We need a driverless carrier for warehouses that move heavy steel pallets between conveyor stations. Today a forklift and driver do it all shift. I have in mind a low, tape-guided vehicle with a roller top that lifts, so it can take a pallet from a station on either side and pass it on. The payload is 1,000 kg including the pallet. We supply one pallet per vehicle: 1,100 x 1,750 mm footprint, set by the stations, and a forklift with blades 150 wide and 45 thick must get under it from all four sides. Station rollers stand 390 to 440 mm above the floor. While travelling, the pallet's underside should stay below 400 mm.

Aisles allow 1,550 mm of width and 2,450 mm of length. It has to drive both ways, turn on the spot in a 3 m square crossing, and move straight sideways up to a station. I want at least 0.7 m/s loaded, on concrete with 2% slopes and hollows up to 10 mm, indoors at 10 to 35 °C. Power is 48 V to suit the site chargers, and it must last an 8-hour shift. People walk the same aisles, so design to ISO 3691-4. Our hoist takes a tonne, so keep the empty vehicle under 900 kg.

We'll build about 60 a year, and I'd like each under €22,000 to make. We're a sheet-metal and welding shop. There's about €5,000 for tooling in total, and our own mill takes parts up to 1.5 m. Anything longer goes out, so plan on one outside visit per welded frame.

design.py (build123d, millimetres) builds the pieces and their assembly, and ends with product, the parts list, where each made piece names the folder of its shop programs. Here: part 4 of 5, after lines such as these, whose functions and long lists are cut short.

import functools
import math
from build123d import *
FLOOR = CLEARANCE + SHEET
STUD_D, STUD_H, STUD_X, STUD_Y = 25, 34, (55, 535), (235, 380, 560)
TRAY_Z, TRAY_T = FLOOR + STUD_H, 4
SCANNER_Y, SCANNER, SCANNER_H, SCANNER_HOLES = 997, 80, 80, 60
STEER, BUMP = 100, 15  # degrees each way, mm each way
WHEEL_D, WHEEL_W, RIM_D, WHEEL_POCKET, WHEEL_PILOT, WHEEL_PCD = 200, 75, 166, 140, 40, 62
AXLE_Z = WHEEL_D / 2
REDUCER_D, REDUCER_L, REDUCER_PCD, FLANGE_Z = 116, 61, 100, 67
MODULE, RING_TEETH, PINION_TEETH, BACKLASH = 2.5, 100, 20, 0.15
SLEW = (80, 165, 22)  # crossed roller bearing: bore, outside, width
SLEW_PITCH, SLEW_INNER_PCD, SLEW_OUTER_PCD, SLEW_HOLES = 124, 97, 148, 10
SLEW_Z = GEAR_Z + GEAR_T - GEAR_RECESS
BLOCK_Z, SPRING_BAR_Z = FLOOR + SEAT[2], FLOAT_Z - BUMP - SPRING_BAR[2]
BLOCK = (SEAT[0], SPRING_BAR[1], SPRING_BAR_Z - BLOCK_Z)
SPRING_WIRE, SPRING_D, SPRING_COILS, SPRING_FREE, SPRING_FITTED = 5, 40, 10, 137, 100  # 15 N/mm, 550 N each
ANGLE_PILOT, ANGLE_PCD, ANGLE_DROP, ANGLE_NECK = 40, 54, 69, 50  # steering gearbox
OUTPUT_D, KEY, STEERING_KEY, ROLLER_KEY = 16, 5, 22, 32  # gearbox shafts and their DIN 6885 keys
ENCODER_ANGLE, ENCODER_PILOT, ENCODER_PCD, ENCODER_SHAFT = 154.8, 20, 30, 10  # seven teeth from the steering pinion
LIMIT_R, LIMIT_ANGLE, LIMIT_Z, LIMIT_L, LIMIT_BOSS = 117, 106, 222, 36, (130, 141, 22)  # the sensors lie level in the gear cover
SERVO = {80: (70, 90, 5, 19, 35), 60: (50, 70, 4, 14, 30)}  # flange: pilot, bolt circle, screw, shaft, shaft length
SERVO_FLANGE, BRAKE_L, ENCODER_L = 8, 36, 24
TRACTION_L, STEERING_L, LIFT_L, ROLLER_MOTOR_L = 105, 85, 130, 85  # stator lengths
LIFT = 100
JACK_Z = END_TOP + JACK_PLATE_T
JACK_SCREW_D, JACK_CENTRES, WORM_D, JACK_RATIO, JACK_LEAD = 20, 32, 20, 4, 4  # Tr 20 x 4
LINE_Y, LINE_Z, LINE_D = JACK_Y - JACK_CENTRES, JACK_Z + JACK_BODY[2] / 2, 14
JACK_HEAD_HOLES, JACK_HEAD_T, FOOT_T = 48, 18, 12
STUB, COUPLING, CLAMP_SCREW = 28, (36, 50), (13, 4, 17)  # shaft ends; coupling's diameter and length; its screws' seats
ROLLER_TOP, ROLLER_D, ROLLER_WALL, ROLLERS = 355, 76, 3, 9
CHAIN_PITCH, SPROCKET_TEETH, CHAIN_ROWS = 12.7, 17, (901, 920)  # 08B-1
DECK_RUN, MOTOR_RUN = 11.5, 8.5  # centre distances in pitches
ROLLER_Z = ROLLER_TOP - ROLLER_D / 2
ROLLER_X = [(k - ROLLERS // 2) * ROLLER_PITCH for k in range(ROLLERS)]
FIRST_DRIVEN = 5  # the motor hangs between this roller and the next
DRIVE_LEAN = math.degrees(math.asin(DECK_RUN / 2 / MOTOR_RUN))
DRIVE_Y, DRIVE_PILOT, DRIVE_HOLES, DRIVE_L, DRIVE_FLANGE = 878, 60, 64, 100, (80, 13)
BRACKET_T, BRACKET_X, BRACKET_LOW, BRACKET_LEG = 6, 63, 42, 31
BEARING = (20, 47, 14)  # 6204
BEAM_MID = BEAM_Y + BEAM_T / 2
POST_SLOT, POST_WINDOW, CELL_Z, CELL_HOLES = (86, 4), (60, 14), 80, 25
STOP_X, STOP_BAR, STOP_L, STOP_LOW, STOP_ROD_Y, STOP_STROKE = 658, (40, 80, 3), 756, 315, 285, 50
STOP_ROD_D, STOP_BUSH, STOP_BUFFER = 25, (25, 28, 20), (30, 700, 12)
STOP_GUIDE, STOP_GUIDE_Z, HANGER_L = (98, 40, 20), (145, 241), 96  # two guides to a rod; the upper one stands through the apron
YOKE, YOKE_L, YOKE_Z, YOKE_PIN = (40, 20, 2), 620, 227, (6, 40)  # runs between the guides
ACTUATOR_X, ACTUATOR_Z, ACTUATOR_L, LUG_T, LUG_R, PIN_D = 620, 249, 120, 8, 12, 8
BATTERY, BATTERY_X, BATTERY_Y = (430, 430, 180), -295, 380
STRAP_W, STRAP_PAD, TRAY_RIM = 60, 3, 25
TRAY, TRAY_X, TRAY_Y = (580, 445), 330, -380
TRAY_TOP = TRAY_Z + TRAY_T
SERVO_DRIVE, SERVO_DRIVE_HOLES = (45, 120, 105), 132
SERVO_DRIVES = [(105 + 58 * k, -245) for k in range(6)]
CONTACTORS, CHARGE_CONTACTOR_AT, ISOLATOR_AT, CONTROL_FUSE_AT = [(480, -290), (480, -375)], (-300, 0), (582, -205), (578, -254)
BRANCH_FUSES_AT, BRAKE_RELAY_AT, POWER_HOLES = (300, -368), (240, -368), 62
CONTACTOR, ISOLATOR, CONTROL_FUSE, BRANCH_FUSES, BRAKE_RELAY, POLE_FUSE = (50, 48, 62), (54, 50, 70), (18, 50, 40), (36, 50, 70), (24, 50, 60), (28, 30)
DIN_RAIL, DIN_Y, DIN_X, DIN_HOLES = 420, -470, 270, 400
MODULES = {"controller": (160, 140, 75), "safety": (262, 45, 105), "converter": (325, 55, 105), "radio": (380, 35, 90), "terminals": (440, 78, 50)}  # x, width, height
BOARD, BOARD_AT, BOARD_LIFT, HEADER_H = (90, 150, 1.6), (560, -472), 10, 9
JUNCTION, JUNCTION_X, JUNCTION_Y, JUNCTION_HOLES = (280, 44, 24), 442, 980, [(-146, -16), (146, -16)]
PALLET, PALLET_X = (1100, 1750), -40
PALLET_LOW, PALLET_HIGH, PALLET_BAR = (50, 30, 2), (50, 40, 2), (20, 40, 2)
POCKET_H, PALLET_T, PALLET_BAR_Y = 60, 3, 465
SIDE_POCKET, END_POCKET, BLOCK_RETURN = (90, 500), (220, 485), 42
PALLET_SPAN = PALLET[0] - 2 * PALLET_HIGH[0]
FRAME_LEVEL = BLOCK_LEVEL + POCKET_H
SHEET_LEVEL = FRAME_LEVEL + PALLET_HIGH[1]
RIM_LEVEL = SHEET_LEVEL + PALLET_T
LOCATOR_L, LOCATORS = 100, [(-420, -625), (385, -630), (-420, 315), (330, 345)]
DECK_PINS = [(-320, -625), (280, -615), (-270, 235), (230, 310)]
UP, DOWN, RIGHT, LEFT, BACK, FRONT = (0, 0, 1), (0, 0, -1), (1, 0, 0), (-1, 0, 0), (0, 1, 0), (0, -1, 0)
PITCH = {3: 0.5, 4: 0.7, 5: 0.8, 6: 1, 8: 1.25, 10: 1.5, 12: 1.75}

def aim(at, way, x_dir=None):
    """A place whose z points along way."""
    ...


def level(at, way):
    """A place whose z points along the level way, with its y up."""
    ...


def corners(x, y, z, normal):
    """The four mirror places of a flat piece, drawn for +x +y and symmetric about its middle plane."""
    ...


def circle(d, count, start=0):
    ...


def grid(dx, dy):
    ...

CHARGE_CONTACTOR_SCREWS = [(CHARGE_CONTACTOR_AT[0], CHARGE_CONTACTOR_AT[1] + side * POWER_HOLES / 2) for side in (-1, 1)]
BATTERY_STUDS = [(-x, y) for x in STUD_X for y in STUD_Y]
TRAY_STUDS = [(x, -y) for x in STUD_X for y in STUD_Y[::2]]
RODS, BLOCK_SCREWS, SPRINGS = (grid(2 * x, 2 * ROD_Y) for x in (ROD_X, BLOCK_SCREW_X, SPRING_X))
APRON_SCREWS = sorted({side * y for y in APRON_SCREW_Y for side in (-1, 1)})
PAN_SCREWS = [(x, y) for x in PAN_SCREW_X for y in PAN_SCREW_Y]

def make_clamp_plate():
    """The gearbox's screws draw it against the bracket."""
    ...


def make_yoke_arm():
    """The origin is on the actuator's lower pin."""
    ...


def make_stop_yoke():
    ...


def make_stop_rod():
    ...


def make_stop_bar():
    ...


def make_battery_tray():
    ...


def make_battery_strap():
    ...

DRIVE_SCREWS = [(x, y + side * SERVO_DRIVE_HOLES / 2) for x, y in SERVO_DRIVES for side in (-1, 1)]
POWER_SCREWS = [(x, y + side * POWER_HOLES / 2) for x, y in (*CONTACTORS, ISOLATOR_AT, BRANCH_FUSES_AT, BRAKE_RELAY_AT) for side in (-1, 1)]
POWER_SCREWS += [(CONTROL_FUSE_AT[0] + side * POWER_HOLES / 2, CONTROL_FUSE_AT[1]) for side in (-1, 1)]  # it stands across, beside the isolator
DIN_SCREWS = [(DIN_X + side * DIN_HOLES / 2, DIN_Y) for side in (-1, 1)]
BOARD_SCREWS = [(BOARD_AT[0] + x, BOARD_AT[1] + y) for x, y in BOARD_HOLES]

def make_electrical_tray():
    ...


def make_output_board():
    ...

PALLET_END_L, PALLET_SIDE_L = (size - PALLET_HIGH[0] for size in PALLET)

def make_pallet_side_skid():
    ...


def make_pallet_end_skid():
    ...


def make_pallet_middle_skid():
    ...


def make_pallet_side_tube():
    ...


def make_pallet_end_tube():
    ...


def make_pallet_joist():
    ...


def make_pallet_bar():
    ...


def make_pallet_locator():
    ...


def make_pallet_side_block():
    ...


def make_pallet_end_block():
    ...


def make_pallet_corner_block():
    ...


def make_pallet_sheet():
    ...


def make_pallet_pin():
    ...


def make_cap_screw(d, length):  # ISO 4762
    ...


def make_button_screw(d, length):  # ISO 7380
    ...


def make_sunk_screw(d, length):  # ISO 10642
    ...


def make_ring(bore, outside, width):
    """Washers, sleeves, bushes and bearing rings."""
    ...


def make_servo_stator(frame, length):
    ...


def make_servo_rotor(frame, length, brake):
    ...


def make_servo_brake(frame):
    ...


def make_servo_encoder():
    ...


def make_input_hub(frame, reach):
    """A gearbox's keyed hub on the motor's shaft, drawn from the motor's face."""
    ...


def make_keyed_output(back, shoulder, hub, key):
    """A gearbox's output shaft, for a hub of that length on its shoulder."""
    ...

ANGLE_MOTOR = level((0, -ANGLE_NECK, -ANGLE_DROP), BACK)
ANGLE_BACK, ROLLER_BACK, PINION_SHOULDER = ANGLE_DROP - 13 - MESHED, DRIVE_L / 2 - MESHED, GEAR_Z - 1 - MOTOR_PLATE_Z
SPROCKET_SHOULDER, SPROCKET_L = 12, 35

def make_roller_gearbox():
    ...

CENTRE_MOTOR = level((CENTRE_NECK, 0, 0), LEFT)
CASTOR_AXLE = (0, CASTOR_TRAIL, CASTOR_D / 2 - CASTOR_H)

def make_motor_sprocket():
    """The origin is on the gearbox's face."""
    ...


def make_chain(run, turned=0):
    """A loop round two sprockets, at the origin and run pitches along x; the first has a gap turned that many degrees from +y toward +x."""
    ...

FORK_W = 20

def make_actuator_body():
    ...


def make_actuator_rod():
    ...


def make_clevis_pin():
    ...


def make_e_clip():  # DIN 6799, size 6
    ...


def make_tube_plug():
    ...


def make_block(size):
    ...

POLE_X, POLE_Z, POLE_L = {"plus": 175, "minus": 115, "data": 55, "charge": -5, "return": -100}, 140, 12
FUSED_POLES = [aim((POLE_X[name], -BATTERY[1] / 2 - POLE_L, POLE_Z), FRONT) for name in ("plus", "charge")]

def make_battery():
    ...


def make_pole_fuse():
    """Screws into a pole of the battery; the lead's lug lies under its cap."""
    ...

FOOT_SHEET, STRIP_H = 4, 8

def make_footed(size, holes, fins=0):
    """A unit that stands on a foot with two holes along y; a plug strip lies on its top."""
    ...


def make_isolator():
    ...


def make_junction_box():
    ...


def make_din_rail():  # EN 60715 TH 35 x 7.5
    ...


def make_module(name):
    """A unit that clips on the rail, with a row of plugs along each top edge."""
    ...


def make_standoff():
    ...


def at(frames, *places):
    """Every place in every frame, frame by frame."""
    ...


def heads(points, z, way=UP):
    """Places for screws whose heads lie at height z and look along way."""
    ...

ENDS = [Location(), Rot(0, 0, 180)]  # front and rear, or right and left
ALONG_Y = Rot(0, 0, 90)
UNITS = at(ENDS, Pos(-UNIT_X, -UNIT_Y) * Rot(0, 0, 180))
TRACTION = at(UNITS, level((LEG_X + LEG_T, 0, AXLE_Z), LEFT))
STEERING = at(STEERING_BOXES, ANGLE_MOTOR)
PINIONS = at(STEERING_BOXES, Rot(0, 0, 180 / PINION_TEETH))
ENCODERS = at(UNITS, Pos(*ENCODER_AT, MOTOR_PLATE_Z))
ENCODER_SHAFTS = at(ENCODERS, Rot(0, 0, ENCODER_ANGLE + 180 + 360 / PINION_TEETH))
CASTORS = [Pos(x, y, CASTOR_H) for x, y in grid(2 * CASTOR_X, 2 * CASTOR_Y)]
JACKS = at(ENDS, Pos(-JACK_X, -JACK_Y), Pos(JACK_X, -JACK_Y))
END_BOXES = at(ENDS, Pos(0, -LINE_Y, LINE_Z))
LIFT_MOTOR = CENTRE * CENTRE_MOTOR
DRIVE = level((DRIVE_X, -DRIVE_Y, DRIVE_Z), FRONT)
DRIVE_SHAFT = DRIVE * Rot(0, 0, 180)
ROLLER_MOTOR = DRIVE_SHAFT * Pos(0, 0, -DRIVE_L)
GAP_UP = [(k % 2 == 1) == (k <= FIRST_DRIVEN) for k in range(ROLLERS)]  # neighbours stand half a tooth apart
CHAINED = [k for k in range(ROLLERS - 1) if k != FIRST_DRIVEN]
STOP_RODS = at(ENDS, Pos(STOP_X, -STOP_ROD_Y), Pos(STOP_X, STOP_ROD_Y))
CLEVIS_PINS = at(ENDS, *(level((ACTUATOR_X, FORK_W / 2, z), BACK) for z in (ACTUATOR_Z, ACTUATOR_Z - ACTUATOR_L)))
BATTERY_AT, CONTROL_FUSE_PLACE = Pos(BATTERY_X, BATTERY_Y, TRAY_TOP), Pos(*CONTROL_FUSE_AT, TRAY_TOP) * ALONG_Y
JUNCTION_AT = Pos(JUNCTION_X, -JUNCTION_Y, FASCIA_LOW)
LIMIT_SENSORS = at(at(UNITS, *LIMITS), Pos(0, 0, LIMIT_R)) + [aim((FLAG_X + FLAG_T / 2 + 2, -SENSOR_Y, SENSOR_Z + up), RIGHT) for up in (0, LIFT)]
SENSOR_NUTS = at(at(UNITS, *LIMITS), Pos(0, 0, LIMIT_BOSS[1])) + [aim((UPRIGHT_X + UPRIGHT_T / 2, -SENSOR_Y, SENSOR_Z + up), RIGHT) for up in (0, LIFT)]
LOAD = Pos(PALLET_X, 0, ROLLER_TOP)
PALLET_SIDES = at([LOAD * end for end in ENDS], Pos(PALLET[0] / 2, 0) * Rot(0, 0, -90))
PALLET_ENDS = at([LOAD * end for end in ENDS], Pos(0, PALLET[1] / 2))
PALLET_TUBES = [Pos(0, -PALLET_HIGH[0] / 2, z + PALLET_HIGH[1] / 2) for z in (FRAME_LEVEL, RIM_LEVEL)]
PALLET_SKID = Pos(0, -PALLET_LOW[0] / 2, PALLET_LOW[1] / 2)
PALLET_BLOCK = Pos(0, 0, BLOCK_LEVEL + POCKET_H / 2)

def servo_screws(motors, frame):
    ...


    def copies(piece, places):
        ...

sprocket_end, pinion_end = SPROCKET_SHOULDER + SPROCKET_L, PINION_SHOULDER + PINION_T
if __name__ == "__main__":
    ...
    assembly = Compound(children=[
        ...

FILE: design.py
        *copies(make_sunk_screw(6, 35), [Pos(x, -BEAM_MID, ROLLER_Z + BEARING[0] / 2) for x in ROLLER_X]),  # Axle screw
        *copies(make_chain(DECK_RUN), [level((ROLLER_X[k], -CHAIN_ROWS[not GAP_UP[k]], ROLLER_Z), FRONT) * Rot(0 if GAP_UP[k] else 180, 0, 0) for k in CHAINED]),  # Deck chain
        *copies(make_chain(MOTOR_RUN, DRIVE_LEAN - 90), [level((ROLLER_X[FIRST_DRIVEN + k], -CHAIN_ROWS[k], ROLLER_Z), way) * Rot(0, 0, DRIVE_LEAN - 90) for k, way in enumerate((FRONT, BACK))]),  # Motor chain
        DRIVE_SHAFT * make_motor_sprocket(),  # Motor sprocket-1
        DRIVE * make_roller_gearbox(),  # Roller gearbox-1
        DRIVE_SHAFT * make_keyed_output(ROLLER_BACK, SPROCKET_SHOULDER, SPROCKET_L, ROLLER_KEY),  # Roller gearbox output-1
        ROLLER_MOTOR * make_input_hub(60, DRIVE_L / 2),  # Roller gearbox input-1
        DRIVE * Pos(0, 0, BRACKET_T) * make_clamp_plate(),  # Clamp plate-1
        *copies(make_cap_screw(6, 25), at([DRIVE], *heads(grid(DRIVE_HOLES, DRIVE_HOLES), -DRIVE_FLANGE[1], DOWN))),  # Roller gearbox screw
        ROLLER_MOTOR * make_servo_stator(60, ROLLER_MOTOR_L),  # Roller stator-1
        ROLLER_MOTOR * make_servo_rotor(60, ROLLER_MOTOR_L, True),  # Roller rotor-1
        ROLLER_MOTOR * Pos(0, 0, -ROLLER_MOTOR_L) * make_servo_brake(60),  # Roller brake-1
        ROLLER_MOTOR * Pos(0, 0, -ROLLER_MOTOR_L - BRAKE_L) * make_servo_encoder(),  # Roller encoder-1
        *copies(make_cap_screw(4, 16), servo_screws([ROLLER_MOTOR], 60)),  # Roller motor screw

        *copies(make_stop_bar(), at(ENDS, Pos(STOP_X, 0, STOP_LOW + STOP_BAR[1] / 2) * ALONG_Y)),  # Stop bar
        *copies(make_tube_plug(), at(ENDS, *(level((STOP_X, side * STOP_L / 2, STOP_LOW + STOP_BAR[1] / 2), (0, side, 0)) for side in (-1, 1)))),  # Bar plug
        *copies(make_block(STOP_BUFFER), at(ENDS, aim((STOP_X - STOP_BAR[0] / 2, 0, STOP_LOW + STOP_BAR[1] - 2 * STOP_BAR[2] - STOP_BUFFER[0] / 2), LEFT, UP))),  # Stop buffer
        *copies(make_stop_rod(), at(STOP_RODS, Pos(0, 0, STOP_GUIDE_Z[0]))),  # Stop rod
        *copies(make_button_screw(8, 16), at(STOP_RODS, Pos(0, 0, STOP_LOW + STOP_BAR[1]))),  # Bar screw
        *copies(make_stop_yoke(), at(ENDS, Pos(STOP_X, 0, YOKE_Z) * ALONG_Y)),  # Stop yoke
        *copies(make_ring(3.6, *YOKE_PIN), at(STOP_RODS, aim((-YOKE_PIN[1] / 2, 0, YOKE_Z), RIGHT))),  # Yoke pin
        *copies(make_yoke_arm(), at(ENDS, Pos(ACTUATOR_X, 0, ACTUATOR_Z - ACTUATOR_L))),  # Yoke arm
        *copies(make_actuator_body(), at(ENDS, Pos(ACTUATOR_X, 0, ACTUATOR_Z))),  # Stop actuator
        *copies(make_actuator_rod(), at(ENDS, Pos(ACTUATOR_X, 0, ACTUATOR_Z - ACTUATOR_L))),  # Stop actuator rod
        *copies(make_clevis_pin(), CLEVIS_PINS),  # Clevis pin
        *copies(make_e_clip(), at(CLEVIS_PINS, Pos(0, 0, -FORK_W - 1.025))),  # Pin clip

        Pos(BATTERY_X, BATTERY_Y, TRAY_Z) * make_battery_tray(),  # Battery tray-1
        BATTERY_AT * make_battery(),  # Battery-1
        BATTERY_AT * FUSED_POLES[0] * make_pole_fuse(),  # Main fuse-1
        BATTERY_AT * FUSED_POLES[1] * make_pole_fuse(),  # Charge fuse-1
        Pos(*CHARGE_CONTACTOR_AT, FLOOR) * make_footed(CONTACTOR, POWER_HOLES),  # Charge contactor-1
        *copies(make_cap_screw(4, 8), heads(CHARGE_CONTACTOR_SCREWS, FLOOR + FOOT_SHEET)),  # Charge contactor screw
        Pos(BATTERY_X, BATTERY_Y, TRAY_TOP + BATTERY[2]) * make_block((400, STRAP_W, STRAP_PAD)),  # Strap pad-1
        Pos(BATTERY_X, BATTERY_Y, TRAY_TOP) * make_battery_strap(),  # Battery strap-1
        *copies(make_cap_screw(8, 16), [Pos(x, y, TRAY_TOP) for x, y in BATTERY_STUDS + TRAY_STUDS if y != BATTERY_Y]),  # Tray screw
        *copies(make_cap_screw(8, 20), [Pos(-x, BATTERY_Y, TRAY_TOP + TRAY_T) for x in STUD_X]),  # Strap screw
        Pos(TRAY_X, TRAY_Y, TRAY_Z) * make_electrical_tray(),  # Electrical tray-1
        *copies(make_footed(SERVO_DRIVE, SERVO_DRIVE_HOLES, fins=9), [Pos(x, y, TRAY_TOP) for x, y in SERVO_DRIVES]),  # Servo drive
        *copies(make_footed(CONTACTOR, POWER_HOLES), [Pos(x, y, TRAY_TOP) for x, y in CONTACTORS]),  # Contactor
        Pos(*ISOLATOR_AT, TRAY_TOP) * make_isolator(),  # Isolator-1
        CONTROL_FUSE_PLACE * make_footed(CONTROL_FUSE, POWER_HOLES),  # Control fuse-1
        Pos(*BRANCH_FUSES_AT, TRAY_TOP) * make_footed(BRANCH_FUSES, POWER_HOLES),  # Branch fuses-1
        Pos(*BRAKE_RELAY_AT, TRAY_TOP) * make_footed(BRAKE_RELAY, POWER_HOLES),  # Brake relay-1
        *copies(make_cap_screw(4, 8), heads(DRIVE_SCREWS + POWER_SCREWS, TRAY_TOP + FOOT_SHEET)),  # Unit screw
        Pos(DIN_X, DIN_Y, TRAY_TOP) * make_din_rail(),  # Mounting rail-1
        *copies(make_button_screw(4, 6), heads(DIN_SCREWS, TRAY_TOP + 1)),  # Mounting rail screw
        Pos(MODULES["controller"][0], DIN_Y, TRAY_TOP) * make_module("controller"),  # Vehicle controller-1
        Pos(MODULES["safety"][0], DIN_Y, TRAY_TOP) * make_module("safety"),  # Safety controller-1
        Pos(MODULES["converter"][0], DIN_Y, TRAY_TOP) * make_module("converter"),  # Converter-1
        Pos(MODULES["radio"][0], DIN_Y, TRAY_TOP) * make_module("radio"),  # Radio-1
        Pos(MODULES["terminals"][0], DIN_Y, TRAY_TOP) * make_module("terminals"),  # Distribution block-1
        *copies(make_standoff(), [Pos(x, y, TRAY_TOP) for x, y in BOARD_SCREWS]),  # Standoff
        Pos(*BOARD_AT, TRAY_TOP + BOARD_LIFT) * make_output_board(),  # Output board-1
        *copies(make_cap_screw(3, 6), heads(BOARD_SCREWS, TRAY_TOP + BOARD_LIFT + BOARD[2])),  # Board screw
        *copies(make_junction_box(), at(ENDS, JUNCTION_AT)),  # Junction box
        *copies(make_cap_screw(4, 8), at(at(ENDS, JUNCTION_AT), *heads(JUNCTION_HOLES, FOOT_SHEET))),  # Box screw

        *copies(make_pallet_side_skid(), at(PALLET_SIDES, PALLET_SKID)),  # Pallet side skid
        *copies(make_pallet_end_skid(), at(PALLET_ENDS, PALLET_SKID)),  # Pallet end skid
        LOAD * Pos(0, 0, PALLET_LOW[1] / 2) * make_pallet_middle_skid(),  # Pallet middle skid-1
        *copies(make_pallet_side_block(), at([*PALLET_SIDES, LOAD * Pos(0, BLOCK_RETURN / 2 + 2)], PALLET_BLOCK)),  # Pallet side block
        *copies(make_pallet_end_block(), at(PALLET_ENDS, PALLET_BLOCK)),  # Pallet end block
        *copies(make_pallet_corner_block(), at([LOAD * PALLET_BLOCK], *corners(PALLET[0] / 2, PALLET[1] / 2, 0, "z"))),  # Pallet corner block
        *copies(make_pallet_side_tube(), at(PALLET_SIDES, *PALLET_TUBES)),  # Pallet side tube
        *copies(make_pallet_end_tube(), at(PALLET_ENDS, *PALLET_TUBES)),  # Pallet end tube
        *copies(make_pallet_joist(), [LOAD * Pos(0, y, FRAME_LEVEL + PALLET_HIGH[1] / 2) for y in (-PALLET_BAR_Y, 0, PALLET_BAR_Y)]),  # Pallet joist
        LOAD * Pos(0, 0, SHEET_LEVEL) * make_pallet_sheet(),  # Pallet sheet-1
        *copies(make_pallet_bar(), [LOAD * Pos(0, y, RIM_LEVEL + PALLET_BAR[1] / 2) for y in (-PALLET_BAR_Y, PALLET_BAR_Y)]),  # Pallet bar
        *copies(make_pallet_locator(), [LOAD * Pos(x, y, RIM_LEVEL + PALLET_HIGH[1] / 2) for x, y in LOCATORS]),  # Pallet locator
        *copies(make_pallet_pin(), [LOAD * Pos(x, y, RIM_LEVEL) for x, y in DECK_PINS] + [LOAD * Pos(x, y, RIM_LEVEL + PALLET_HIGH[1]) for x, y in grid(PALLET_SPAN - 10, PALLET_SIDE_L)]),  # Pallet pin
    ])

    # ============================================================ pieces
    ORANGE, APRON_RED, CHARCOAL, PALLET_GREY, ZINC = "#e8552d paint", "#6e302d paint", "#2b363b paint", "#8fa5b3 paint", "zinc steel"
    S235, S355, DC01, SHAFT = "mild steel S235", "structural steel S355", "steel DC01", "hardened shaft steel"

    def made(material, finish, *names, **more):
        return {name: {"folder": name.lower().replace(" ", "_"), "material": material, "finish": finish, **more} for name in names}

    def unit(sold_as, **parts):
        """The parts of one bought unit, each as (material, finish, grams, threads ...)."""
        return {name.replace("_", " "): {"bought": sold_as, "material": material, "finish": finish, "grams": grams, **({"threads": sum(threads, [])} if threads else {})}
                for name, (material, finish, grams, *threads) in parts.items()}

    def thread(d, points, z0, z1, male=False, pitch=None):
        return [{"male": male, "d": d, "pitch": pitch or PITCH[d], "from": [x, y, z0], "to": [x, y, z1]} for x, y in points]

    def motor_threads(frame, face):
        _, pcd, screw, *_ = SERVO[frame]
        return [{"male": False, "d": screw, "pitch": PITCH[screw], "from": tuple((face * Pos(x, y, 0)).position), "to": tuple((face * Pos(x, y, 14)).position)} for x, y in circle(pcd, 4, 45)]

    AXIAL = [(0, 0)]
    BARREL = thread(22, AXIAL, -13, -0.5, True, 1.5)
    CLAMP_THREADS = [{"male": False, "d": 4, "pitch": PITCH[4], "from": [CLAMP_SCREW[0], -0.5, z], "to": [CLAMP_SCREW[0], -11, z]} for z in (-CLAMP_SCREW[2], CLAMP_SCREW[2])]
    POLE_THREADS = [{"male": False, "d": 8, "pitch": PITCH[8], "from": tuple(place.position), "to": tuple((place * Pos(0, 0, -POLE_L)).position)} for place in FUSED_POLES]
    FUSE_STUD = thread(8, AXIAL, 2 - POLE_L, 0, True)
    standard = {  # every screw that turns or shakes with a drive is set with medium threadlocker
        "ISO4762 M3x6": ["Board screw"], "ISO4762 M3x18": ["Encoder screw"], "ISO4762 M4x8": ["Unit screw", "Box screw", "Charge contactor screw"], "ISO4762 M4x12": ["Sensor screw", "Long coupling screw", "Cross coupling screw"], "ISO4762 M4x16": ["Steering motor screw", "Roller motor screw"],
        "ISO4762 M5x12": ["End screw"], "ISO4762 M5x20": ["Traction motor screw", "Lift motor screw"], "ISO4762 M5x30": ["Outer ring screw"],
        "ISO4762 M6x25": ["Roller gearbox screw"], "ISO4762 M6x20": ["Bush screw"], "ISO4762 M8x16": ["Tray screw"], "ISO4762 M8x20": ["Strap screw"],
        "ISO4762 M8x25": ["Lift gearbox screw", "End gearbox screw", "Jack screw"], "ISO4762 M8x30": ["Wheel screw"], "ISO4762 M8x35": ["Reducer screw"],
        "ISO4762 M10x35": ["Jack head screw", "Lift post screw"], "ISO4762 M10x45": ["Leg screw"], "ISO4762 M12x20": ["Castor screw"], "ISO4762 M12x180": ["Block screw"],
        "ISO7380 M3x8": ["Photocell screw"], "ISO7380 M4x6": ["Mounting rail screw", "Channel screw", "Side channel screw", "Apron screw", "Pan screw"], "ISO7380 M4x8": ["Bracket screw", "Gear cover screw"],
        "ISO7380 M4x10": ["Panel screw", "Tab screw"], "ISO7380 M4x12": ["Scanner screw"], "ISO7380 M5x12": ["Door screw", "Fascia screw"], "ISO7380 M6x55": ["Rail screw"], "ISO7380 M6x60": ["Post screw"], "ISO7380 M8x16": ["Bar screw"],
        "ISO10642 M4x20": ["Steering gearbox screw"], "ISO10642 M5x35": ["Inner ring screw"], "ISO10642 M6x35": ["Axle screw"], "ISO10642 M8x25": ["Pillar screw"], "ISO10642 M10x30": ["Rod screw"], "ISO10642 M10x90": ["Long bolt"],
        "ISO4026 M3x12": ["Set screw"], "ISO4032 M4": ["Panel nut"], "ISO2338 8x30": ["Leg dowel"], "ISO2338 16x36": ["Steering stop pin", "Flag pin"], "DIN6799 6": ["Pin clip"],
        "BEARING 6204": ["Roller bearing inner ring", "Roller bearing outer ring"],
    }
    pieces = {
        **made(S355, ORANGE, "Spine", "Side rail", "End member", "Cross member", "Brace", "Runner", "Pan bar", "Stop hanger"),
        **made(S235, ORANGE, "Base plate", "Corner plate", "Skirt", "Door post", "Gusset", "Castor pad", "Ear", "Jack plate", "Mirrored jack plate", "End gearbox pad", "Gearbox pad", "Block seat",
               "Nose band", "Lip plate", "Slot roof", "Pillar", "Top bar", "Tray stud", "Sensor upright", "Side door", "Front beam", "Rear beam", "Runner foot", "Jack pad", "Motor bracket", "Lift flag", "Stop guide", "Actuator lug",
               "Sensor post", "Right sensor post", "Post foot", "Post cap", "Pillar web", "Cover tab", "Door lintel", "Cable eye"),
        **made(DC01, ORANGE, "Control panel", "Rear panel"),
        **made(DC01, APRON_RED, "Middle apron", "End apron", "Mirrored end apron"),
        **made(DC01, CHARCOAL, "Chain guard", "Deck skirt", "Corner shroud"),
        **made("ABS", "#e8552d plastic", "Fascia"),
        **made("acrylic", "#3cf0b4 plastic", "Light lens"),
        **made("acetal (POM)", "#1e2429 plastic", "Guide rail"),
        **made("acetal (POM)", "white plastic", "Encoder pinion"),
        **made("aluminium 6063-T6", "aluminium", "Bumper channel", "Door channel", "Side channel"),
        **made("aluminium 6061-T6", "aluminium", "Guide block"),
        **made("aluminium 5052-H32", "aluminium", "Right pan", "Left pan"),
        **made(S235, ZINC, "Spring bar", "Floating plate", "Wheel leg", "Motor plate", "Scanner bracket", "Roller tube", "Roller cap", "Stop yoke", "Yoke arm",
               "Clamp plate", "Battery tray", "Battery strap", "Electrical tray"),
        **made(S235, CHARCOAL, "Stop bar"),
        **made("free-cutting steel 11SMnPb30", ZINC, "Spring plunger", "Motor pillar"),
        **made("steel C45", "blackened steel", "Bearing hub", "Ring gear", "Steering pinion", "Drive wheel", "Long shaft", "Cross shaft"),
        **made("steel C45", "ground steel", "Roller axle"),
        **made(SHAFT, "ground steel", "Guide rod", "Lift post", "Stop rod"),
        **made("spring steel", "blackened steel", "Suspension spring"),
        **made("phosphor bronze", "bronze", "Lift bush"),
        **made("PA12", "grey plastic", "Gear cover"),
        **made("FR4", "green", "Output board"),
        **made(S235, PALLET_GREY, "Pallet side skid", "Pallet end skid", "Pallet middle skid", "Pallet side block", "Pallet end block", "Pallet corner block", "Pallet side tube", "Pallet end tube",
               "Pallet joist", "Pallet sheet", "Pallet bar", "Pallet locator", "Pallet pin"),
        **{name: {"bought": size} for size, names in standard.items() for name in names},
        **unit("eye bolt DIN580 M12, 340 kg", Lifting_eye=("steel", ZINC, 163, thread(12, AXIAL, -20.5, 0, True))),
        **unit("parallel key DIN6885 A 5 x 5 x 22", Steering_key=("steel C45", "steel", 4)),
        **unit("parallel key DIN6885 A 5 x 5 x 32", Roller_key=("steel C45", "steel", 6)),
        **unit("large washer ISO7093 5.3 x 15 x 1.2", Fascia_washer=("steel", ZINC, 1.5)),
        **unit("large washer ISO7093 6.4 x 18 x 1.6", Rail_washer=("steel", ZINC, 2.8)),
        **unit("lock nut M12 x 1, 17 across, 4 high", Sensor_nut=("brass", "chrome", 4, thread(12, AXIAL, 0, 4, pitch=1))),
        **unit("split rubber grommet 18 x 12 for 3 mm plate", Traction_grommet=("rubber", "black rubber", 4)),
        **unit("split rubber grommet 18 x 10 for 3 mm plate", Roller_grommet=("rubber", "black rubber", 4)),
        **unit("split rubber grommet 18 x 6 for 3 mm plate", Actuator_grommet=("rubber", "black rubber", 5)),
        **unit("rubber buffer strip 30 x 12 x 700 with a polyethylene sliding face", Stop_buffer=("rubber", "#2b363b plastic", 170)),
        **unit("miniature safety edge 6 x 5 x 1756, 24 V, with end resistor", Safety_edge=("rubber", "black rubber", 60)),
        **unit("wireless LAN puck antenna, self-adhesive", Antenna=("ABS", "black plastic", 35)),
        **unit("fuse 80 V 10 A in holder", Control_fuse=("PA6", "black plastic", 50)),
        **unit("shaft end washer 5.3 x 24 x 2", End_washer=("steel", ZINC, 7)),
        **unit("spacer sleeve 10.5 x 16 x 45", Spring_sleeve=("steel", ZINC, 40)),
        **unit("thick washer DIN7349 10.5 x 25 x 4", Pad_washer=("steel", ZINC, 13)),
        **unit("spring pin ISO8752 6 x 40", Yoke_pin=("spring steel", "blackened steel", 6)),
        **unit("spacer sleeve 6.2 x 8 x 40", Rail_sleeve=("steel", ZINC, 6)),
        **unit("clevis pin 8 x 24 with groove", Clevis_pin=("steel", ZINC, 13)),
        **unit("sintered bush 20 x 25 x 25, oiled", Suspension_bush=("sintered bronze", "bronze", 30)),
        **unit("wrapped bronze bush 25 x 28 x 20, lined with PTFE", Stop_bush=("phosphor bronze", "bronze", 20)),
        **unit("ribbed tube plug 80 x 40", Bar_plug=("HDPE", "#2b363b plastic", 18)),
        **unit("hexagon standoff M3 x 10, male and female", Standoff=("brass", "brass", 2, thread(3, AXIAL, -6, 0, True), thread(3, AXIAL, BOARD_LIFT, BOARD_LIFT - 7))),
        **unit("heavy swivel castor, top plate 135 x 110, 150 x 50 polyurethane on iron, 800 kg",
               Castor_plate=("steel", ZINC, 1300), Castor_fork=("steel", ZINC, 1900), Castor_wheel=("polyurethane", "#a8452c plastic", 2900)),
        **unit("polyurethane tyre 200 x 75 on a 166 steel band, 1000 kg", Tyre=("polyurethane", "#a8452c plastic", 1500)),
        **unit("bolted crossed roller bearing 80 x 165 x 22, sealed, static 50.9 kN", Slewing_outer_ring=("bearing steel", "ground steel", 1479),
               Slewing_inner_ring=("bearing steel", "ground steel", 1121, thread(5, circle(SLEW_INNER_PCD, SLEW_HOLES), SLEW[2], 0))),
        **unit("planetary wheel reducer 40:1, 200 N m, flange on two taper roller bearings with lip seal", Wheel_reducer=("steel", "blackened steel", 2600, thread(8, circle(REDUCER_PCD, 4), 0, 20)),
               Wheel_reducer_flange=("steel", "steel", 1300, thread(8, circle(WHEEL_PCD, 6), FLANGE_Z, FLANGE_Z - 18)), Wheel_reducer_sun=("steel", "steel", 240)),
        **unit("servo motor 48 V 750 W, 2.39 N m, 3000 rpm, with 4 N m spring brake and encoder", Traction_stator=("aluminium", "black paint", 1700), Traction_rotor=("steel", "steel", 750),
               Traction_brake=("steel", "dark grey paint", 700), Traction_encoder=("PA6", "black plastic", 90)),
        **unit("right-angle planetary gearbox 40:1, 60 frame, 45 N m", Steering_gearbox=("aluminium", "aluminium", 1300, thread(4, circle(ANGLE_PCD, 4, 45), 0, -12), motor_threads(60, ANGLE_MOTOR)),
               Steering_gearbox_output=("steel", "steel", 260, thread(5, AXIAL, pinion_end - 0.5, pinion_end - 14)), Steering_gearbox_input=("steel", "steel", 190)),
        **unit("servo motor 48 V 400 W, 1.27 N m, 3000 rpm, with encoder", Steering_stator=("aluminium", "black paint", 850), Steering_rotor=("steel", "steel", 380), Steering_motor_encoder=("PA6", "black plastic", 90)),
        **unit("multi-turn absolute encoder 38 mm, 24 V, CANopen", Angle_encoder=("aluminium", "aluminium", 110, thread(3, circle(ENCODER_PCD, 3, 180), 0, -8)), Angle_encoder_shaft=("steel", "steel", 40)),
        **unit("inductive sensor M12 x 36, 24 V, 4 mm", Limit_sensor=("brass", "chrome", 22, thread(12, AXIAL, 0, LIMIT_L, True, 1))),
        **unit("bevel gearbox 3:1 with through shaft and 80 motor flange, 30 N m", Lift_gearbox=("aluminium", "grey paint", 2700, motor_threads(80, CENTRE_MOTOR)),
               Lift_gearbox_output=("steel", "steel", 350), Lift_gearbox_input=("steel", "steel", 330)),
        **unit("servo motor 48 V 1000 W, 3.18 N m, 3000 rpm, with 4 N m spring brake and encoder", Lift_stator=("aluminium", "black paint", 2100), Lift_rotor=("steel", "steel", 950),
               Lift_brake=("steel", "dark grey paint", 700), Lift_encoder=("PA6", "black plastic", 90)),
        # The two ends face opposite ways on one long shaft, so the rear gearbox is the other hand: all four jacks then rise together.
        **unit("bevel gearbox 1:1 with through shaft, 70 cube, 20 N m, crown wheel on the right", Front_gearbox=("aluminium", "grey paint", 1500),
               Front_gearbox_input=("steel", "steel", 120), Front_gearbox_output=("steel", "steel", 310)),
        **unit("bevel gearbox 1:1 with through shaft, 70 cube, 20 N m, crown wheel on the left", Rear_gearbox=("aluminium", "grey paint", 1500),
               Rear_gearbox_input=("steel", "steel", 120), Rear_gearbox_output=("steel", "steel", 310)),
        **unit("clamping jaw coupling 36 x 50, bores 14, 17 N m", Long_coupling=("aluminium", "aluminium", 100, CLAMP_THREADS), Cross_coupling=("aluminium", "aluminium", 100, CLAMP_THREADS)),
        **unit("screw jack 10 kN, worm gearbox 4:1 on 32 centres, self-locking lead screw Tr 20 x 4, stroke 100", Jack=("cast iron", "#2f5f8f paint", 3000), Jack_worm=("steel", "steel", 250),
               Jack_wheel=("phosphor bronze", "bronze", 300), Jack_spindle=("steel", "steel", 750, thread(10, [(-JACK_HEAD_HOLES / 2, 0), (JACK_HEAD_HOLES / 2, 0)], 0, -JACK_HEAD_T))),
        **unit("weld-in double sprocket head 08B-1, 17 teeth, for 76 tube and 6204 bearing", Sprocket_head=(S235, ZINC, 640)),
        **unit("double sprocket 08B-1, 17 teeth, bore 16, keyway 5", Motor_sprocket=("steel C45", "steel", 650)),
        **unit("roller chain 08B-1, 40 pitches", Deck_chain=("steel", "grey steel", 356)),
        **unit("roller chain 08B-1, 34 pitches", Motor_chain=("steel", "grey steel", 303)),
        **unit("planetary gearbox 60:1, 80 flange, 80 N m", Roller_gearbox=("aluminium", "aluminium", 1600, motor_threads(60, Pos(0, 0, -DRIVE_L))),
               Roller_gearbox_output=("steel", "steel", 260, thread(5, AXIAL, sprocket_end - 0.5, sprocket_end - 14)), Roller_gearbox_input=("steel", "steel", 160)),
        **unit("servo motor 48 V 400 W, 1.27 N m, 3000 rpm, with 1.3 N m spring brake and encoder", Roller_stator=("aluminium", "black paint", 850), Roller_rotor=("steel", "steel", 400),
               Roller_brake=("steel", "dark grey paint", 400), Roller_encoder=("PA6", "black plastic", 90)),
        **unit("electric linear actuator 24 V 40 W, 200 N, 50 mm/s, stroke 50, self-locking, with driver and two end-position signals", Stop_actuator=("aluminium", "aluminium", 380), Stop_actuator_rod=("stainless steel", "steel", 110)),
        **unit("emergency stop button 22 mm, 40 mm head, twist release, 2 NC", Stop_button=("PA6", "#e8552d plastic", 14, BARREL), Stop_button_head=("PA6", "#d9434f plastic", 14),
               Stop_button_nut=("PA6", "grey plastic", 4, thread(22, AXIAL, -8, -2, pitch=1.5)), Stop_contacts=("PA6", "grey plastic", 28)),
        **unit("lit push button 22 mm, 24 V, green", Start_button=("PA6", "#2ee6b0 plastic", 25, BARREL)),
        **unit("lit push button 22 mm, 24 V, amber", Reset_button=("PA6", "#f2b866 plastic", 25, BARREL)),
        **unit("panel sounder 22 mm, 24 V 2 W", Sounder=("ABS", "black plastic", 45, BARREL)),
        **unit("rotary main switch 22 mm, 60 V 20 A", Main_switch=("PA6", "#d9434f plastic", 50, BARREL)),
        **unit("selector switch 22 mm, automatic, hand or tow, 24 V", Mode_switch=("PA6", "black plastic", 45, BARREL)),
        **unit("pendant socket 22 mm, 8 poles, with cap", Pendant_socket=("PA6", "black plastic", 45, BARREL)),
        **unit("panel ring nut M22 x 1.5", Fitting_nut=("PA6", "grey plastic", 3, thread(22, AXIAL, 0, 6, pitch=1.5))),
        **unit("LED bar 100 mm, 24 V 2 W, green", Light_bar=("aluminium", "aluminium", 18)),
        **unit("hollow safety bumper 50 x 65 x 1310 with snap-in foot, switch strip and end caps", Bumper=("rubber", "#1f2a30 plastic", 1400)),
        **unit("hollow safety bumper 50 x 65 x 1960 with snap-in foot, switch strip and end caps, 35 mm give after switching", Side_bumper=("rubber", "#1f2a30 plastic", 2100)),
        **unit("safety laser scanner 24 V 4 W, type 3, PL d, 3 m protective field and a warning field, scan plane 67 above its base", Scanner=("PC", "black plastic", 600, thread(4, grid(SCANNER_HOLES, SCANNER_HOLES), 0, 10))),
        **unit("magnetic tape sensor 24 V, CANopen", Tape_sensor=("aluminium", "black paint", 150)),
        **unit("RFID tag reader 24 V", Tag_reader=("PBT", "yellow plastic", 180)),
        **unit("charging contact plate 60 V 50 A", Charging_contacts=("PA6", "copper", 450)),
        **unit("photocell 24 V with background suppression", Photocell=("PBT", "black plastic", 15, thread(3, [(-CELL_HOLES / 2, 0), (CELL_HOLES / 2, 0)], 0, -8))),
        **unit("lithium iron phosphate battery 48 V 100 Ah, steel case, with lifting bars, protection board and thermistors", Battery=("steel", "#27456b paint", 52000, POLE_THREADS)),
        **unit("servo drive 48 V, 30 A, 70 A peak, CANopen, safe torque off", Servo_drive=("aluminium", "dark grey paint", 700)),
        **unit("contactor 80 V 150 A, 24 V coil, with precharge", Contactor=("PA6", "black plastic", 430)),
        **unit("contactor 80 V 100 A, 24 V coil, normally open, with mirror contact", Charge_contactor=("PA6", "black plastic", 400)),
        **unit("insulated terminal fuse 80 V 125 A, M8", Main_fuse=("PA6", "red plastic", 70, FUSE_STUD)),
        **unit("insulated terminal fuse 80 V 63 A, M8", Charge_fuse=("PA6", "red plastic", 70, FUSE_STUD)),
        **unit("electronic branch fuses 24 V, four ways: 4, 4, 1 and 6 A", Branch_fuses=("PA6", "grey plastic", 130)),
        **unit("brake release relay 24 V, two changeover contacts 6 A", Brake_relay=("PA6", "grey plastic", 90)),
        **unit("self-adhesive EPDM strip 60 x 4, squeezed to 3", Strap_pad=("rubber", "black rubber", 100)),
        **unit("nylon cable sleeve 15.8 x 13 x 104", Long_cable_sleeve=("PA6", "black plastic", 8)),
        **unit("nylon cable sleeve 15.8 x 13 x 10", Short_cable_sleeve=("PA6", "black plastic", 1)),
        **unit("nylon cable sleeve 15.8 x 13 x 40", Side_cable_sleeve=("PA6", "black plastic", 3)),
        **unit("battery isolator switch 80 V 200 A", Isolator=("PA6", "red plastic", 300)),
        **unit("mounting rail TH 35 x 7.5 x 420", Mounting_rail=("steel", ZINC, 150)),
        **unit("vehicle controller 24 V 10 W, CANopen and Ethernet", Vehicle_controller=("PC", "light grey plastic", 650)),
        **unit("two-channel safety controller 24 V, with speed monitor and 6 A relay outputs", Safety_controller=("PC", "yellow plastic", 300)),
        **unit("DC-DC converter 48 V to 24 V, 360 W", Converter=("aluminium", "aluminium", 800)),
        **unit("wireless LAN client 24 V 4 W", Radio=("aluminium", "#27456b paint", 300)),
        **unit("junction box 60 V 8 A with CANopen inputs, 28 sockets fused at 1 A", Junction_box=("PBT", "black plastic", 520)),
        **unit("fused distribution block 60 V 125 A", Distribution_block=("PA6", "grey plastic", 450)),
    }

    # ============================================================ bodies and joints
    def n(name, *numbers):
        return [f"{name}-{k}" for k in numbers]

    def some(share, **counts):
        """The copies that belong to one of several like groups: so many of each piece."""
        return [f"{name.replace('_', ' ')}-{share * count + k + 1}" for name, count in counts.items() for k in range(count)]

    def every(**counts):
        return some(0, **counts)

    def slot_nuts(k):
        return n("Sensor nut", *(len(SENSOR_NUTS) + 2 * k + j for j in (1, 2)))

    def pairs(first, second, how):
        return [[a, b, how] for a, b in zip(first, second)]

    def star(hub, others, how):
        return [[hub, other, how] for other in others]

    def hinge(name, on, moves, place, **more):
        return {"name": name, "type": "hinge", "on": on, "moves": moves, "at": tuple(place.position), "axis": tuple(Plane(place).z_dir), **more}

    def slide(name, on, moves, place, axis, span, **more):
        return {"name": name, "type": "slide", "on": on, "moves": moves, "at": tuple(place.position), "axis": axis, "range": span, **more}

    def geared(follows, drive, ratio, a, b, **more):
        return {"follows": follows, "drive": drive, "ratio": ratio, "between": [a, b], **more}

    def drive(joint, fixed, moving, rated, peak, speed, brake=False):
        return {"joint": joint, "by": [fixed, moving], "rated": rated, "peak": peak, "speed": speed, "brake": brake}

    END_NAMES, SIDE_NAMES = ("front", "rear"), ("right", "left")
    BEVELS = [[f"{end.title()} gearbox{part}-1" for part in ("", " input", " output")] for end in END_NAMES]
    bodies = {
        "chassis": ["Base plate-1"],
        "deck": every(Front_beam=1, Rear_beam=1, Runner=2, Pan_bar=1, Runner_foot=6, Jack_pad=4, Motor_bracket=1, Lift_flag=1, Stop_hanger=4, Stop_guide=8, Stop_bush=8, Actuator_lug=2,
                      Middle_apron=2, End_apron=2, Mirrored_end_apron=2, Apron_screw=2 * len(APRON_SCREWS), Right_pan=1, Left_pan=1, Pan_screw=2 * len(PAN_SCREWS),
                      Deck_skirt=2, Corner_shroud=4, Chain_guard=2, Guide_rail=2, Rail_sleeve=22, Rail_washer=16, Rail_screw=16,
                      Sensor_post=2, Right_sensor_post=1, Post_foot=3, Post_cap=3, Post_screw=6, Photocell=3, Photocell_screw=6,
                      Jack_spindle=4, Jack_head_screw=8, Lift_post=4, Lift_post_screw=4, Pad_washer=12, Roller_axle=ROLLERS, Roller_bearing_inner_ring=2 * ROLLERS, Axle_screw=ROLLERS,
                      Deck_chain=len(CHAINED), Motor_chain=2, Roller_gearbox=1, Clamp_plate=1, Roller_gearbox_screw=4, Roller_stator=1, Roller_brake=1, Roller_encoder=1, Roller_motor_screw=4, Stop_actuator=2)
        + n("Clevis pin", 1, 3) + n("Pin clip", 1, 3),
        "long line": every(Lift_gearbox_output=1, Long_shaft=2, Long_coupling=4, Long_coupling_screw=8, Front_gearbox_input=1, Rear_gearbox_input=1),
        "lift rotor": every(Lift_rotor=1, Lift_gearbox_input=1),
        "roller drive": every(Roller_gearbox_output=1, Motor_sprocket=1, Roller_key=1) + some(2, End_washer=1, End_screw=1),
        "roller rotor": every(Roller_rotor=1, Roller_gearbox_input=1),
        "pallet": every(Pallet_side_skid=2, Pallet_end_skid=2, Pallet_middle_skid=1, Pallet_side_block=3, Pallet_end_block=2, Pallet_corner_block=4, Pallet_side_tube=4, Pallet_end_tube=4,
                        Pallet_joist=3, Pallet_sheet=1, Pallet_bar=2, Pallet_locator=4, Pallet_pin=8),
    }
    joints = [
        slide("lift", "chassis", "deck", Pos(0, 0, JACK_Z), UP, [0, LIFT]),
        hinge("long line", "chassis", "long line", aim((0, 0, LINE_Z), BACK)),
        hinge("lift rotor", "chassis", "lift rotor", LIFT_MOTOR),
        hinge("rollers", "deck", "roller drive", level(DRIVE.position, BACK)),
        hinge("roller rotor", "deck", "roller rotor", level(ROLLER_MOTOR.position, BACK)),
        slide("pallet", "deck", "pallet", LOAD, RIGHT, [-500 - PALLET_X, 500 - PALLET_X], lifts_off=True, comes_out=True, after={"right stop": -STOP_STROKE, "left stop": -STOP_STROKE}),
    ]
    stops = [{"joint": "lift", "at": z, "between": ["Jack spindle-1", "Jack-1"]} for z in (0, LIFT)]
    couples = [
        geared("long line", "front line", 1, *BEVELS[0][1:], unit=True),
        geared("lift rotor", "long line", 3, "Lift gearbox input-1", "Lift gearbox output-1", unit=True),
        geared("roller rotor", "rollers", 60, "Roller gearbox input-1", "Roller gearbox output-1", unit=True),
        {"follows": "pallet", "drive": "roller 5", "between": ["Pallet middle skid-1", "Roller tube-5"], "friction": True},
    ]
    # Peaks are the servo drives' current limits, set to what keys and gearboxes bear. Lift: 12.7 kN of deck and payload. Rollers: 20 N m needed.
    # Wheels: 61 N m each for 1,800 kg at 0.3 m/s2 up 2%, on 2.7 kN of wheel load. Steering: 45 N m to scrub the tyre round.
    drives = [drive("lift", "Lift stator-1", "Lift rotor-1", 14000, 25000, 16.7, True), drive("rollers", "Roller stator-1", "Roller rotor-1", 68, 100, 300, True)]
    springs = []
    for k, end in enumerate(END_NAMES):
        one = k + 1
        bodies |= {
            f"{end} float": some(k, Floating_plate=1, Guide_rod=4, Rod_screw=4, Spring_sleeve=4, Spring_plunger=4, Long_bolt=4, Bearing_hub=1, Slewing_inner_ring=1, Inner_ring_screw=SLEW_HOLES, Motor_plate=1, Motor_pillar=2, Pillar_screw=4,
                                 Steering_gearbox=1, Steering_gearbox_screw=4, Steering_stator=1, Steering_motor_encoder=1, Steering_motor_screw=4, Angle_encoder=1, Encoder_screw=3, Steering_stop_pin=2, Limit_sensor=2,
                                 Sensor_nut=2, Gear_cover=1, Gear_cover_screw=4) + slot_nuts(k),
            f"{end} swivel": some(k, Ring_gear=1, Flag_pin=1, Slewing_outer_ring=1, Outer_ring_screw=SLEW_HOLES, Wheel_leg=1, Leg_screw=4, Leg_dowel=2, Wheel_reducer=1, Reducer_screw=4,
                                  Traction_stator=1, Traction_brake=1, Traction_encoder=1, Traction_motor_screw=4),
            f"{end} wheel": some(k, Drive_wheel=1, Tyre=1, Wheel_screw=6, Wheel_reducer_flange=1),
            f"{end} traction rotor": some(k, Traction_rotor=1, Wheel_reducer_sun=1),
            f"{end} pinion": some(k, Steering_pinion=1, Steering_gearbox_output=1, Steering_key=1, End_washer=1, End_screw=1),
            f"{end} steering rotor": some(k, Steering_rotor=1, Steering_gearbox_input=1),
            f"{end} encoder": some(k, Encoder_pinion=1, Angle_encoder_shaft=1, Set_screw=1),
            f"{end} line": BEVELS[k][2:] + some(k, Cross_shaft=2, Cross_coupling=4, Cross_coupling_screw=8, Jack_worm=2),
        }
        joints += [
            slide(f"{end} suspension", "chassis", f"{end} float", UNITS[k] * Pos(0, 0, BLOCK_Z + BLOCK[2] / 2), UP, [-BUMP, BUMP]),
            hinge(f"{end} steering", f"{end} float", f"{end} swivel", UNITS[k] * Pos(0, 0, SLEW_Z + SLEW[2] / 2), range=[-STEER, STEER]),
            hinge(f"{end} wheel", f"{end} swivel", f"{end} wheel", aim((UNITS[k] * Pos(0, 0, AXLE_Z)).position, RIGHT)),
            hinge(f"{end} traction rotor", f"{end} swivel", f"{end} traction rotor", aim(TRACTION[k].position, RIGHT)),
            hinge(f"{end} pinion", f"{end} float", f"{end} pinion", PINIONS[k]),
            hinge(f"{end} steering rotor", f"{end} float", f"{end} steering rotor", STEERING[k]),
            hinge(f"{end} encoder", f"{end} float", f"{end} encoder", ENCODERS[k]),
            hinge(f"{end} line", "chassis", f"{end} line", END_BOXES[k] * aim((0, 0, 0), RIGHT)),
        ]
        stops += [{"joint": f"{end} suspension", "at": -BUMP, "between": [f"Floating plate-{one}", f"Spring bar-{2 * k + 1}"]},
                  {"joint": f"{end} suspension", "at": BUMP, "between": [f"Spring plunger-{4 * k + 1}", f"Spring bar-{2 * k + 1}"]}]
        couples += [
            geared(f"{end} traction rotor", f"{end} wheel", 40, f"Wheel reducer sun-{one}", f"Wheel reducer flange-{one}", unit=True),
            geared(f"{end} pinion", f"{end} steering", -RING_TEETH / PINION_TEETH, f"Steering pinion-{one}", f"Ring gear-{one}"),
            geared(f"{end} encoder", f"{end} steering", -RING_TEETH / PINION_TEETH, f"Encoder pinion-{one}", f"Ring gear-{one}"),
            geared(f"{end} steering rotor", f"{end} pinion", 40, f"Steering gearbox input-{one}", f"Steering gearbox output-{one}", unit=True),
            geared(f"{end} line", f"jack {2 * k + 1}", -JACK_RATIO, f"Jack worm-{2 * k + 1}", f"Jack wheel-{2 * k + 1}", unit=True),
        ]
        drives += [drive(f"{end} wheel", f"Traction stator-{one}", f"Traction rotor-{one}", 86, 200, 450, True), drive(f"{end} steering", f"Steering stator-{one}", f"Steering rotor-{one}", 200, 300, 90)]
        springs += [{"copy": name, "from": ["chassis", tuple((UNITS[k] * Pos(x, y, SPRING_BAR_Z)).position)], "to": [f"{end} float", tuple((UNITS[k] * Pos(x, y, SPRING_BAR_Z - SPRING_FITTED)).position)]}
                    for name, (x, y) in zip(some(k, Suspension_spring=4), SPRINGS)]
    for k, place in enumerate(JACKS):
        jack = f"jack {k + 1}"
        bodies[jack] = some(k, Jack_wheel=1)
        joints.append(hinge(jack, "chassis", jack, place * Pos(0, 0, LINE_Z)))
        couples.append(geared(jack, "lift", -360 / JACK_LEAD, *some(k, Jack_wheel=1, Jack_spindle=1), unit=True))
    for k, side in enumerate(SIDE_NAMES):
        bodies[f"{side} stop"] = some(k, Stop_bar=1, Stop_buffer=1, Bar_plug=2, Stop_rod=2, Bar_screw=2, Stop_yoke=1, Yoke_pin=2, Yoke_arm=1, Stop_actuator_rod=1) + some(2 * k + 1, Clevis_pin=1, Pin_clip=1)
        joints.append(slide(f"{side} stop", "deck", f"{side} stop", ENDS[k] * Pos(STOP_X, 0, (sum(STOP_GUIDE_Z) + STOP_GUIDE[2]) / 2), UP, [-STOP_STROKE, 0]))
        stops += [{"joint": f"{side} stop", "at": z, "between": some(k, Stop_actuator_rod=1, Stop_actuator=1)} for z in (0, -STOP_STROKE)]
        drives.append(drive(f"{side} stop", *some(k, Stop_actuator=1, Stop_actuator_rod=1), 200, 300, 50))
    for k, place in enumerate(CASTORS):
        fork, wheel = f"castor {k + 1}", f"castor wheel {k + 1}"
        bodies |= {fork: some(k, Castor_fork=1), wheel: some(k, Castor_wheel=1)}
        joints += [hinge(fork, "chassis", fork, place * Pos(0, 0, -22)), hinge(wheel, fork, wheel, place * aim(CASTOR_AXLE, RIGHT))]
    for k, x in enumerate(ROLLER_X):
        roller = f"roller {k + 1}"
        bodies[roller] = some(k, Roller_tube=1, Sprocket_head=1, Roller_cap=1, Roller_bearing_outer_ring=2)
        joints.append(hinge(roller, "deck", roller, level((x, 0, ROLLER_Z), BACK)))
        if k - FIRST_DRIVEN in (0, 1):
            couples.append({"follows": roller, "drive": "rollers", "between": [f"Sprocket head-{k + 1}", "Motor sprocket-1"], "belt": f"Motor chain-{k - FIRST_DRIVEN + 1}"})
        else:
            leader = k + 1 if k < FIRST_DRIVEN else k - 1
            couples.append({"follows": roller, "drive": f"roller {leader + 1}", "between": n("Sprocket head", k + 1, leader + 1), "belt": f"Deck chain-{CHAINED.index(min(k, leader)) + 1}"})

    # ============================================================ joins: the welds are MIG fillets, stitched on sheet
    CORNER_END, CORNER_SIDE = (2, 2, 1, 1), (1, 2, 2, 1)  # which end and which side each corner belongs to
    joins = [
        *star("Base plate-1", every(Spine=1, Side_rail=2, End_member=2, Block_seat=4, Tray_stud=10, Nose_band=2, Cross_member=4, Brace=2), "weld"),
        *star("Spine-1", every(End_member=2, Cross_member=4, Brace=2, Gearbox_pad=1), "weld"),
        *[[rail, member, "weld"] for rail in every(Side_rail=2) for member in every(End_member=2)],
        *pairs(every(Cross_member=4), n("Side rail", *CORNER_SIDE), "weld"),
        *pairs(every(Brace=2), every(Side_rail=2), "weld"),
        *pairs(every(Block_seat=4), ["Cross member-3", "End member-1", "Cross member-1", "End member-2"], "weld"),
        *pairs(every(Corner_plate=4), n("Side rail", *CORNER_SIDE), "weld"),
        *pairs(every(Corner_plate=4), n("End member", *CORNER_END), "weld"),
        *pairs(every(Skirt=4), n("Side rail", *CORNER_SIDE), "weld"),
        *pairs(every(Skirt=4), every(Corner_plate=4), "weld"),  # butt welded right through, over the whole height: the two are one web of the side beam
        *pairs(every(Door_post=4), every(Skirt=4), "weld"),
        *pairs(every(Gusset=4), n("End member", *CORNER_END), "weld"),
        *pairs(every(Castor_pad=4), every(Gusset=4), "weld"),
        *pairs(every(Castor_pad=4), every(Corner_plate=4), "weld"),
        *pairs(every(Ear=4), n("End member", *CORNER_END), "weld"),
        *pairs(every(Ear=4), every(Corner_plate=4), "weld"),
        *pairs(every(Jack_plate=2, Mirrored_jack_plate=2, End_gearbox_pad=2), every(End_member=2) * 3, "weld"),
        *pairs(every(Lip_plate=2), every(Nose_band=2), "weld"),
        *pairs(every(Lip_plate=2), every(End_member=2), "weld"),
        *pairs(every(Slot_roof=2), every(End_member=2), "weld"),
        *pairs(every(Slot_roof=2) * 2, every(Jack_plate=2, Mirrored_jack_plate=2), "weld"),
        *pairs(every(Pillar=4), n("Slot roof", 1, 1, 2, 2), "weld"),
        *pairs(every(Pillar=4), n("Top bar", 1, 1, 2, 2), "weld"),
        *pairs(every(Pillar_web=4), n("Pillar", 3, 4, 1, 2), "weld"),
        *pairs(every(Pillar_web=4), n("Slot roof", *CORNER_END), "weld"),
        *pairs(every(Cover_tab=4), n("Slot roof", 1, 1, 2, 2), "weld"),
        *pairs(n("Door lintel", *CORNER_SIDE), every(Door_post=4), "weld"),
        *pairs(every(Cable_eye=5), n("Side rail", 2, 1) + n("Cross member", 4, 2) + ["Castor pad-4"], "weld"),
        ["Sensor upright-1", "End member-1", "weld"],
        *star("Front beam-1", every(Runner_foot=3, Motor_bracket=1, Lift_flag=1) + n("Jack pad", 3, 4), "weld"),
        *star("Rear beam-1", some(1, Runner_foot=3) + every(Jack_pad=2), "weld"),
        *pairs(every(Runner_foot=6), ["Runner-2", "Pan bar-1", "Runner-1", "Runner-1", "Pan bar-1", "Runner-2"], "weld"),
        *pairs(every(Stop_hanger=4, Actuator_lug=2), n("Runner", 1, 1, 2, 2, 1, 2), "weld"),
        *pairs(every(Stop_guide=8), [name for k in range(4) for name in (f"Stop hanger-{k + 1}", f"Runner-{k // 2 + 1}")], "weld"),
        *pairs(every(Corner_shroud=4), n("Deck skirt", 1, 1, 2, 2), "weld"),
        *pairs(every(Yoke_arm=2), every(Stop_yoke=2), "weld"),
        *pairs(every(Sensor_post=2, Right_sensor_post=1) * 2, every(Post_foot=3, Post_cap=3), "weld"),
        *pairs(every(Roller_tube=ROLLERS) * 2, every(Sprocket_head=ROLLERS, Roller_cap=ROLLERS), "weld"),
        *pairs(every(Roller_bearing_outer_ring=2 * ROLLERS), [name for k in range(ROLLERS) for name in some(k, Sprocket_head=1, Roller_cap=1)], "press"),
        # The inner rings are a push fit on the h6 axle, set with retaining compound
        *pairs(every(Roller_bearing_inner_ring=2 * ROLLERS), [f"Roller axle-{k // 2 + 1}" for k in range(2 * ROLLERS)], "press"),
        *pairs(every(Suspension_bush=16), [f"Guide block-{k // 4 + 1}" for k in range(16)], "press"),
        *pairs(every(Stop_bush=8), every(Stop_guide=8), "press"),
        *pairs(every(Yoke_pin=4) * 2, every(Stop_rod=4) + n("Stop yoke", 1, 1, 2, 2), "press"),
        *pairs(every(Leg_dowel=4), n("Wheel leg", 1, 1, 2, 2), "press"),
        *pairs(every(Steering_stop_pin=4, Flag_pin=2), n("Floating plate", 1, 1, 2, 2) + every(Ring_gear=2), "press"),
        *pairs(every(Tyre=2), every(Drive_wheel=2), "glue"),
        *pairs(every(Bar_plug=4), n("Stop bar", 1, 1, 2, 2), "press"),
        *pairs(every(Bumper=2), every(Bumper_channel=2), "snap"),
        *pairs(every(Side_bumper=2), every(Door_channel=2), "snap"),
        *pairs(n("Side bumper", 1, 1, 2, 2), every(Side_channel=4), "snap"),
        *pairs(every(Traction_grommet=2, Actuator_grommet=2, Roller_grommet=1), every(Cable_eye=5), "snap"),
        *pairs(every(Stop_buffer=2, Safety_edge=2, Antenna=1), every(Stop_bar=2, Door_lintel=2, Slot_roof=1), "glue"),
        *pairs(every(Long_cable_sleeve=2, Short_cable_sleeve=2, Side_cable_sleeve=2), every(End_member=2, Nose_band=2, Side_rail=2), "glue"),
        ["Strap pad-1", "Battery strap-1", "glue"],
        *pairs(every(Light_lens=4), n("Fascia", 1, 1, 2, 2), "glue"),
        *pairs(every(Light_bar=4), every(Light_lens=4), "glue"),
        *pairs(every(Long_coupling=4), n("Long shaft", 1, 1, 2, 2), "clamp"),
        *pairs(every(Long_coupling=4), ["Lift gearbox output-1", BEVELS[0][1], "Lift gearbox output-1", BEVELS[1][1]], "clamp"),
        *pairs(every(Cross_coupling=8), n("Cross shaft", 1, 1, 2, 2, 3, 3, 4, 4), "clamp"),
        *pairs(every(Cross_coupling=8), [name for k in range(4) for name in (BEVELS[k // 2][2], f"Jack worm-{k + 1}")], "clamp"),
        *star("Mounting rail-1", every(Vehicle_controller=1, Safety_controller=1, Converter=1, Radio=1, Distribution_block=1), "snap"),
        *[[side, end, "weld"] for side in every(Pallet_side_skid=2) for end in every(Pallet_end_skid=2, Pallet_middle_skid=1)],
        *pairs(every(Pallet_side_block=3, Pallet_end_block=2, Pallet_corner_block=4), every(Pallet_side_skid=2, Pallet_middle_skid=1, Pallet_end_skid=2) + n("Pallet side skid", *CORNER_SIDE), "weld"),
        *pairs(every(Pallet_side_block=3, Pallet_end_block=2, Pallet_corner_block=4), n("Pallet side tube", 1, 3) + ["Pallet joist-2"] + n("Pallet end tube", 1, 3) + n("Pallet side tube", 1, 3, 3, 1), "weld"),
        *[[side, end, "weld"] for side in n("Pallet side tube", 1, 3) for end in n("Pallet end tube", 1, 3) + every(Pallet_joist=3)],
        *[[side, end, "weld"] for side in n("Pallet side tube", 2, 4) for end in n("Pallet end tube", 2, 4) + every(Pallet_bar=2)],
        *star("Pallet sheet-1", every(Pallet_side_tube=4, Pallet_end_tube=4, Pallet_locator=4, Pallet_pin=4), "weld"),
        *pairs(some(1, Pallet_pin=4), n("Pallet end tube", 4, 2, 4, 2), "weld"),
    ]

    # ============================================================ order of assembly
    def put(names, way=UP, travel=600, **more):
        return {"put": names, "from": tuple(way), "travel": travel, **more}

    def singly(names, way=UP):
        return [put([name], way) for name in names]

    def group(name, members, way=UP, travel=600):
        return [{"group": name, "steps": members}, put([f"@{name}"], way, travel)]

    def facing(place, way=1):
        return Plane(place).z_dir * way

    def drive_unit(k):
        inward, motor_side = facing(TRACTION[k]), facing(TRACTION[k], -1)
        wheel = [put(some(k, Drive_wheel=1)), put(some(k, Tyre=1), inward, 100)]
        steering = [
            put(some(k, Motor_plate=1)), put(some(k, Motor_pillar=2)), put(some(2 * k + 1, Pillar_screw=2), DOWN, 200),
            put(some(k, Steering_gearbox=1, Steering_gearbox_output=1, Steering_gearbox_input=1), DOWN, 100), put(some(k, Steering_gearbox_screw=4)),
            put(some(k, Steering_stator=1, Steering_rotor=1, Steering_motor_encoder=1), facing(STEERING[k], -1), 100), put(some(k, Steering_motor_screw=4), facing(STEERING[k], -1), 150),
            put(some(k, Angle_encoder=1, Angle_encoder_shaft=1), DOWN, 200), put(some(k, Encoder_screw=3)), put(some(k, Encoder_pinion=1)), put(some(k, Set_screw=1), Plane(ENCODER_SHAFTS[k]).x_dir, 100),
            put(some(k, Steering_key=1), Plane(PINIONS[k]).x_dir, 60), *singly(some(k, Steering_pinion=1, End_washer=1, End_screw=1)),
        ]
        blocks = [step for j in (2 * k, 2 * k + 1) for step in group(f"guide block {j + 1}", [
            put(some(j, Guide_block=1)), put(some(2 * j, Suspension_bush=2), DOWN, 50), put(some(2 * j + 1, Suspension_bush=2)),
        ])]
        return blocks + group(f"{END_NAMES[k]} drive unit", [
            put(some(k, Wheel_leg=1)), put(some(k, Leg_dowel=2)), put(some(k, Wheel_reducer=1, Wheel_reducer_flange=1, Wheel_reducer_sun=1), inward, 100), put(some(k, Reducer_screw=4), motor_side, 100),
            *group(f"{END_NAMES[k]} tyred wheel", wheel, inward, 150), put(some(k, Wheel_screw=6), inward, 100),
            put(some(k, Traction_stator=1, Traction_rotor=1, Traction_brake=1, Traction_encoder=1), motor_side, 100), put(some(k, Traction_motor_screw=4), motor_side, 200),
            put(some(k, Ring_gear=1)), put(some(k, Flag_pin=1)), put(some(k, Leg_screw=4), DOWN, 200), put(some(k, Slewing_outer_ring=1, Slewing_inner_ring=1)), put(some(k, Outer_ring_screw=SLEW_HOLES)),
            put(some(k, Bearing_hub=1)), *group(f"{END_NAMES[k]} covered plate", [put(some(k, Gear_cover=1)), put(slot_nuts(k), UP, 30), put(some(k, Floating_plate=1), UP, 100), put(some(k, Gear_cover_screw=4), DOWN, 100)]),
            put(some(k, Inner_ring_screw=SLEW_HOLES)), put(some(k, Steering_stop_pin=2)),
            *(put([name], facing(LIMIT_SENSORS[j]), 60) for j in (2 * k, 2 * k + 1) for name in some(j, Limit_sensor=1, Sensor_nut=1)),
            *group(f"{END_NAMES[k]} steering drive", steering, DOWN, 300), put(some(2 * k, Pillar_screw=2)),
            put(some(k, Guide_rod=4, Spring_sleeve=4), DOWN, 300), put(some(k, Rod_screw=4)), put(some(k, Spring_bar=2), DOWN, 300),
            put(some(k, Suspension_spring=4), DOWN, 300), put(some(k, Spring_plunger=4), DOWN, 300), put(some(k, Long_bolt=4)),
        ])
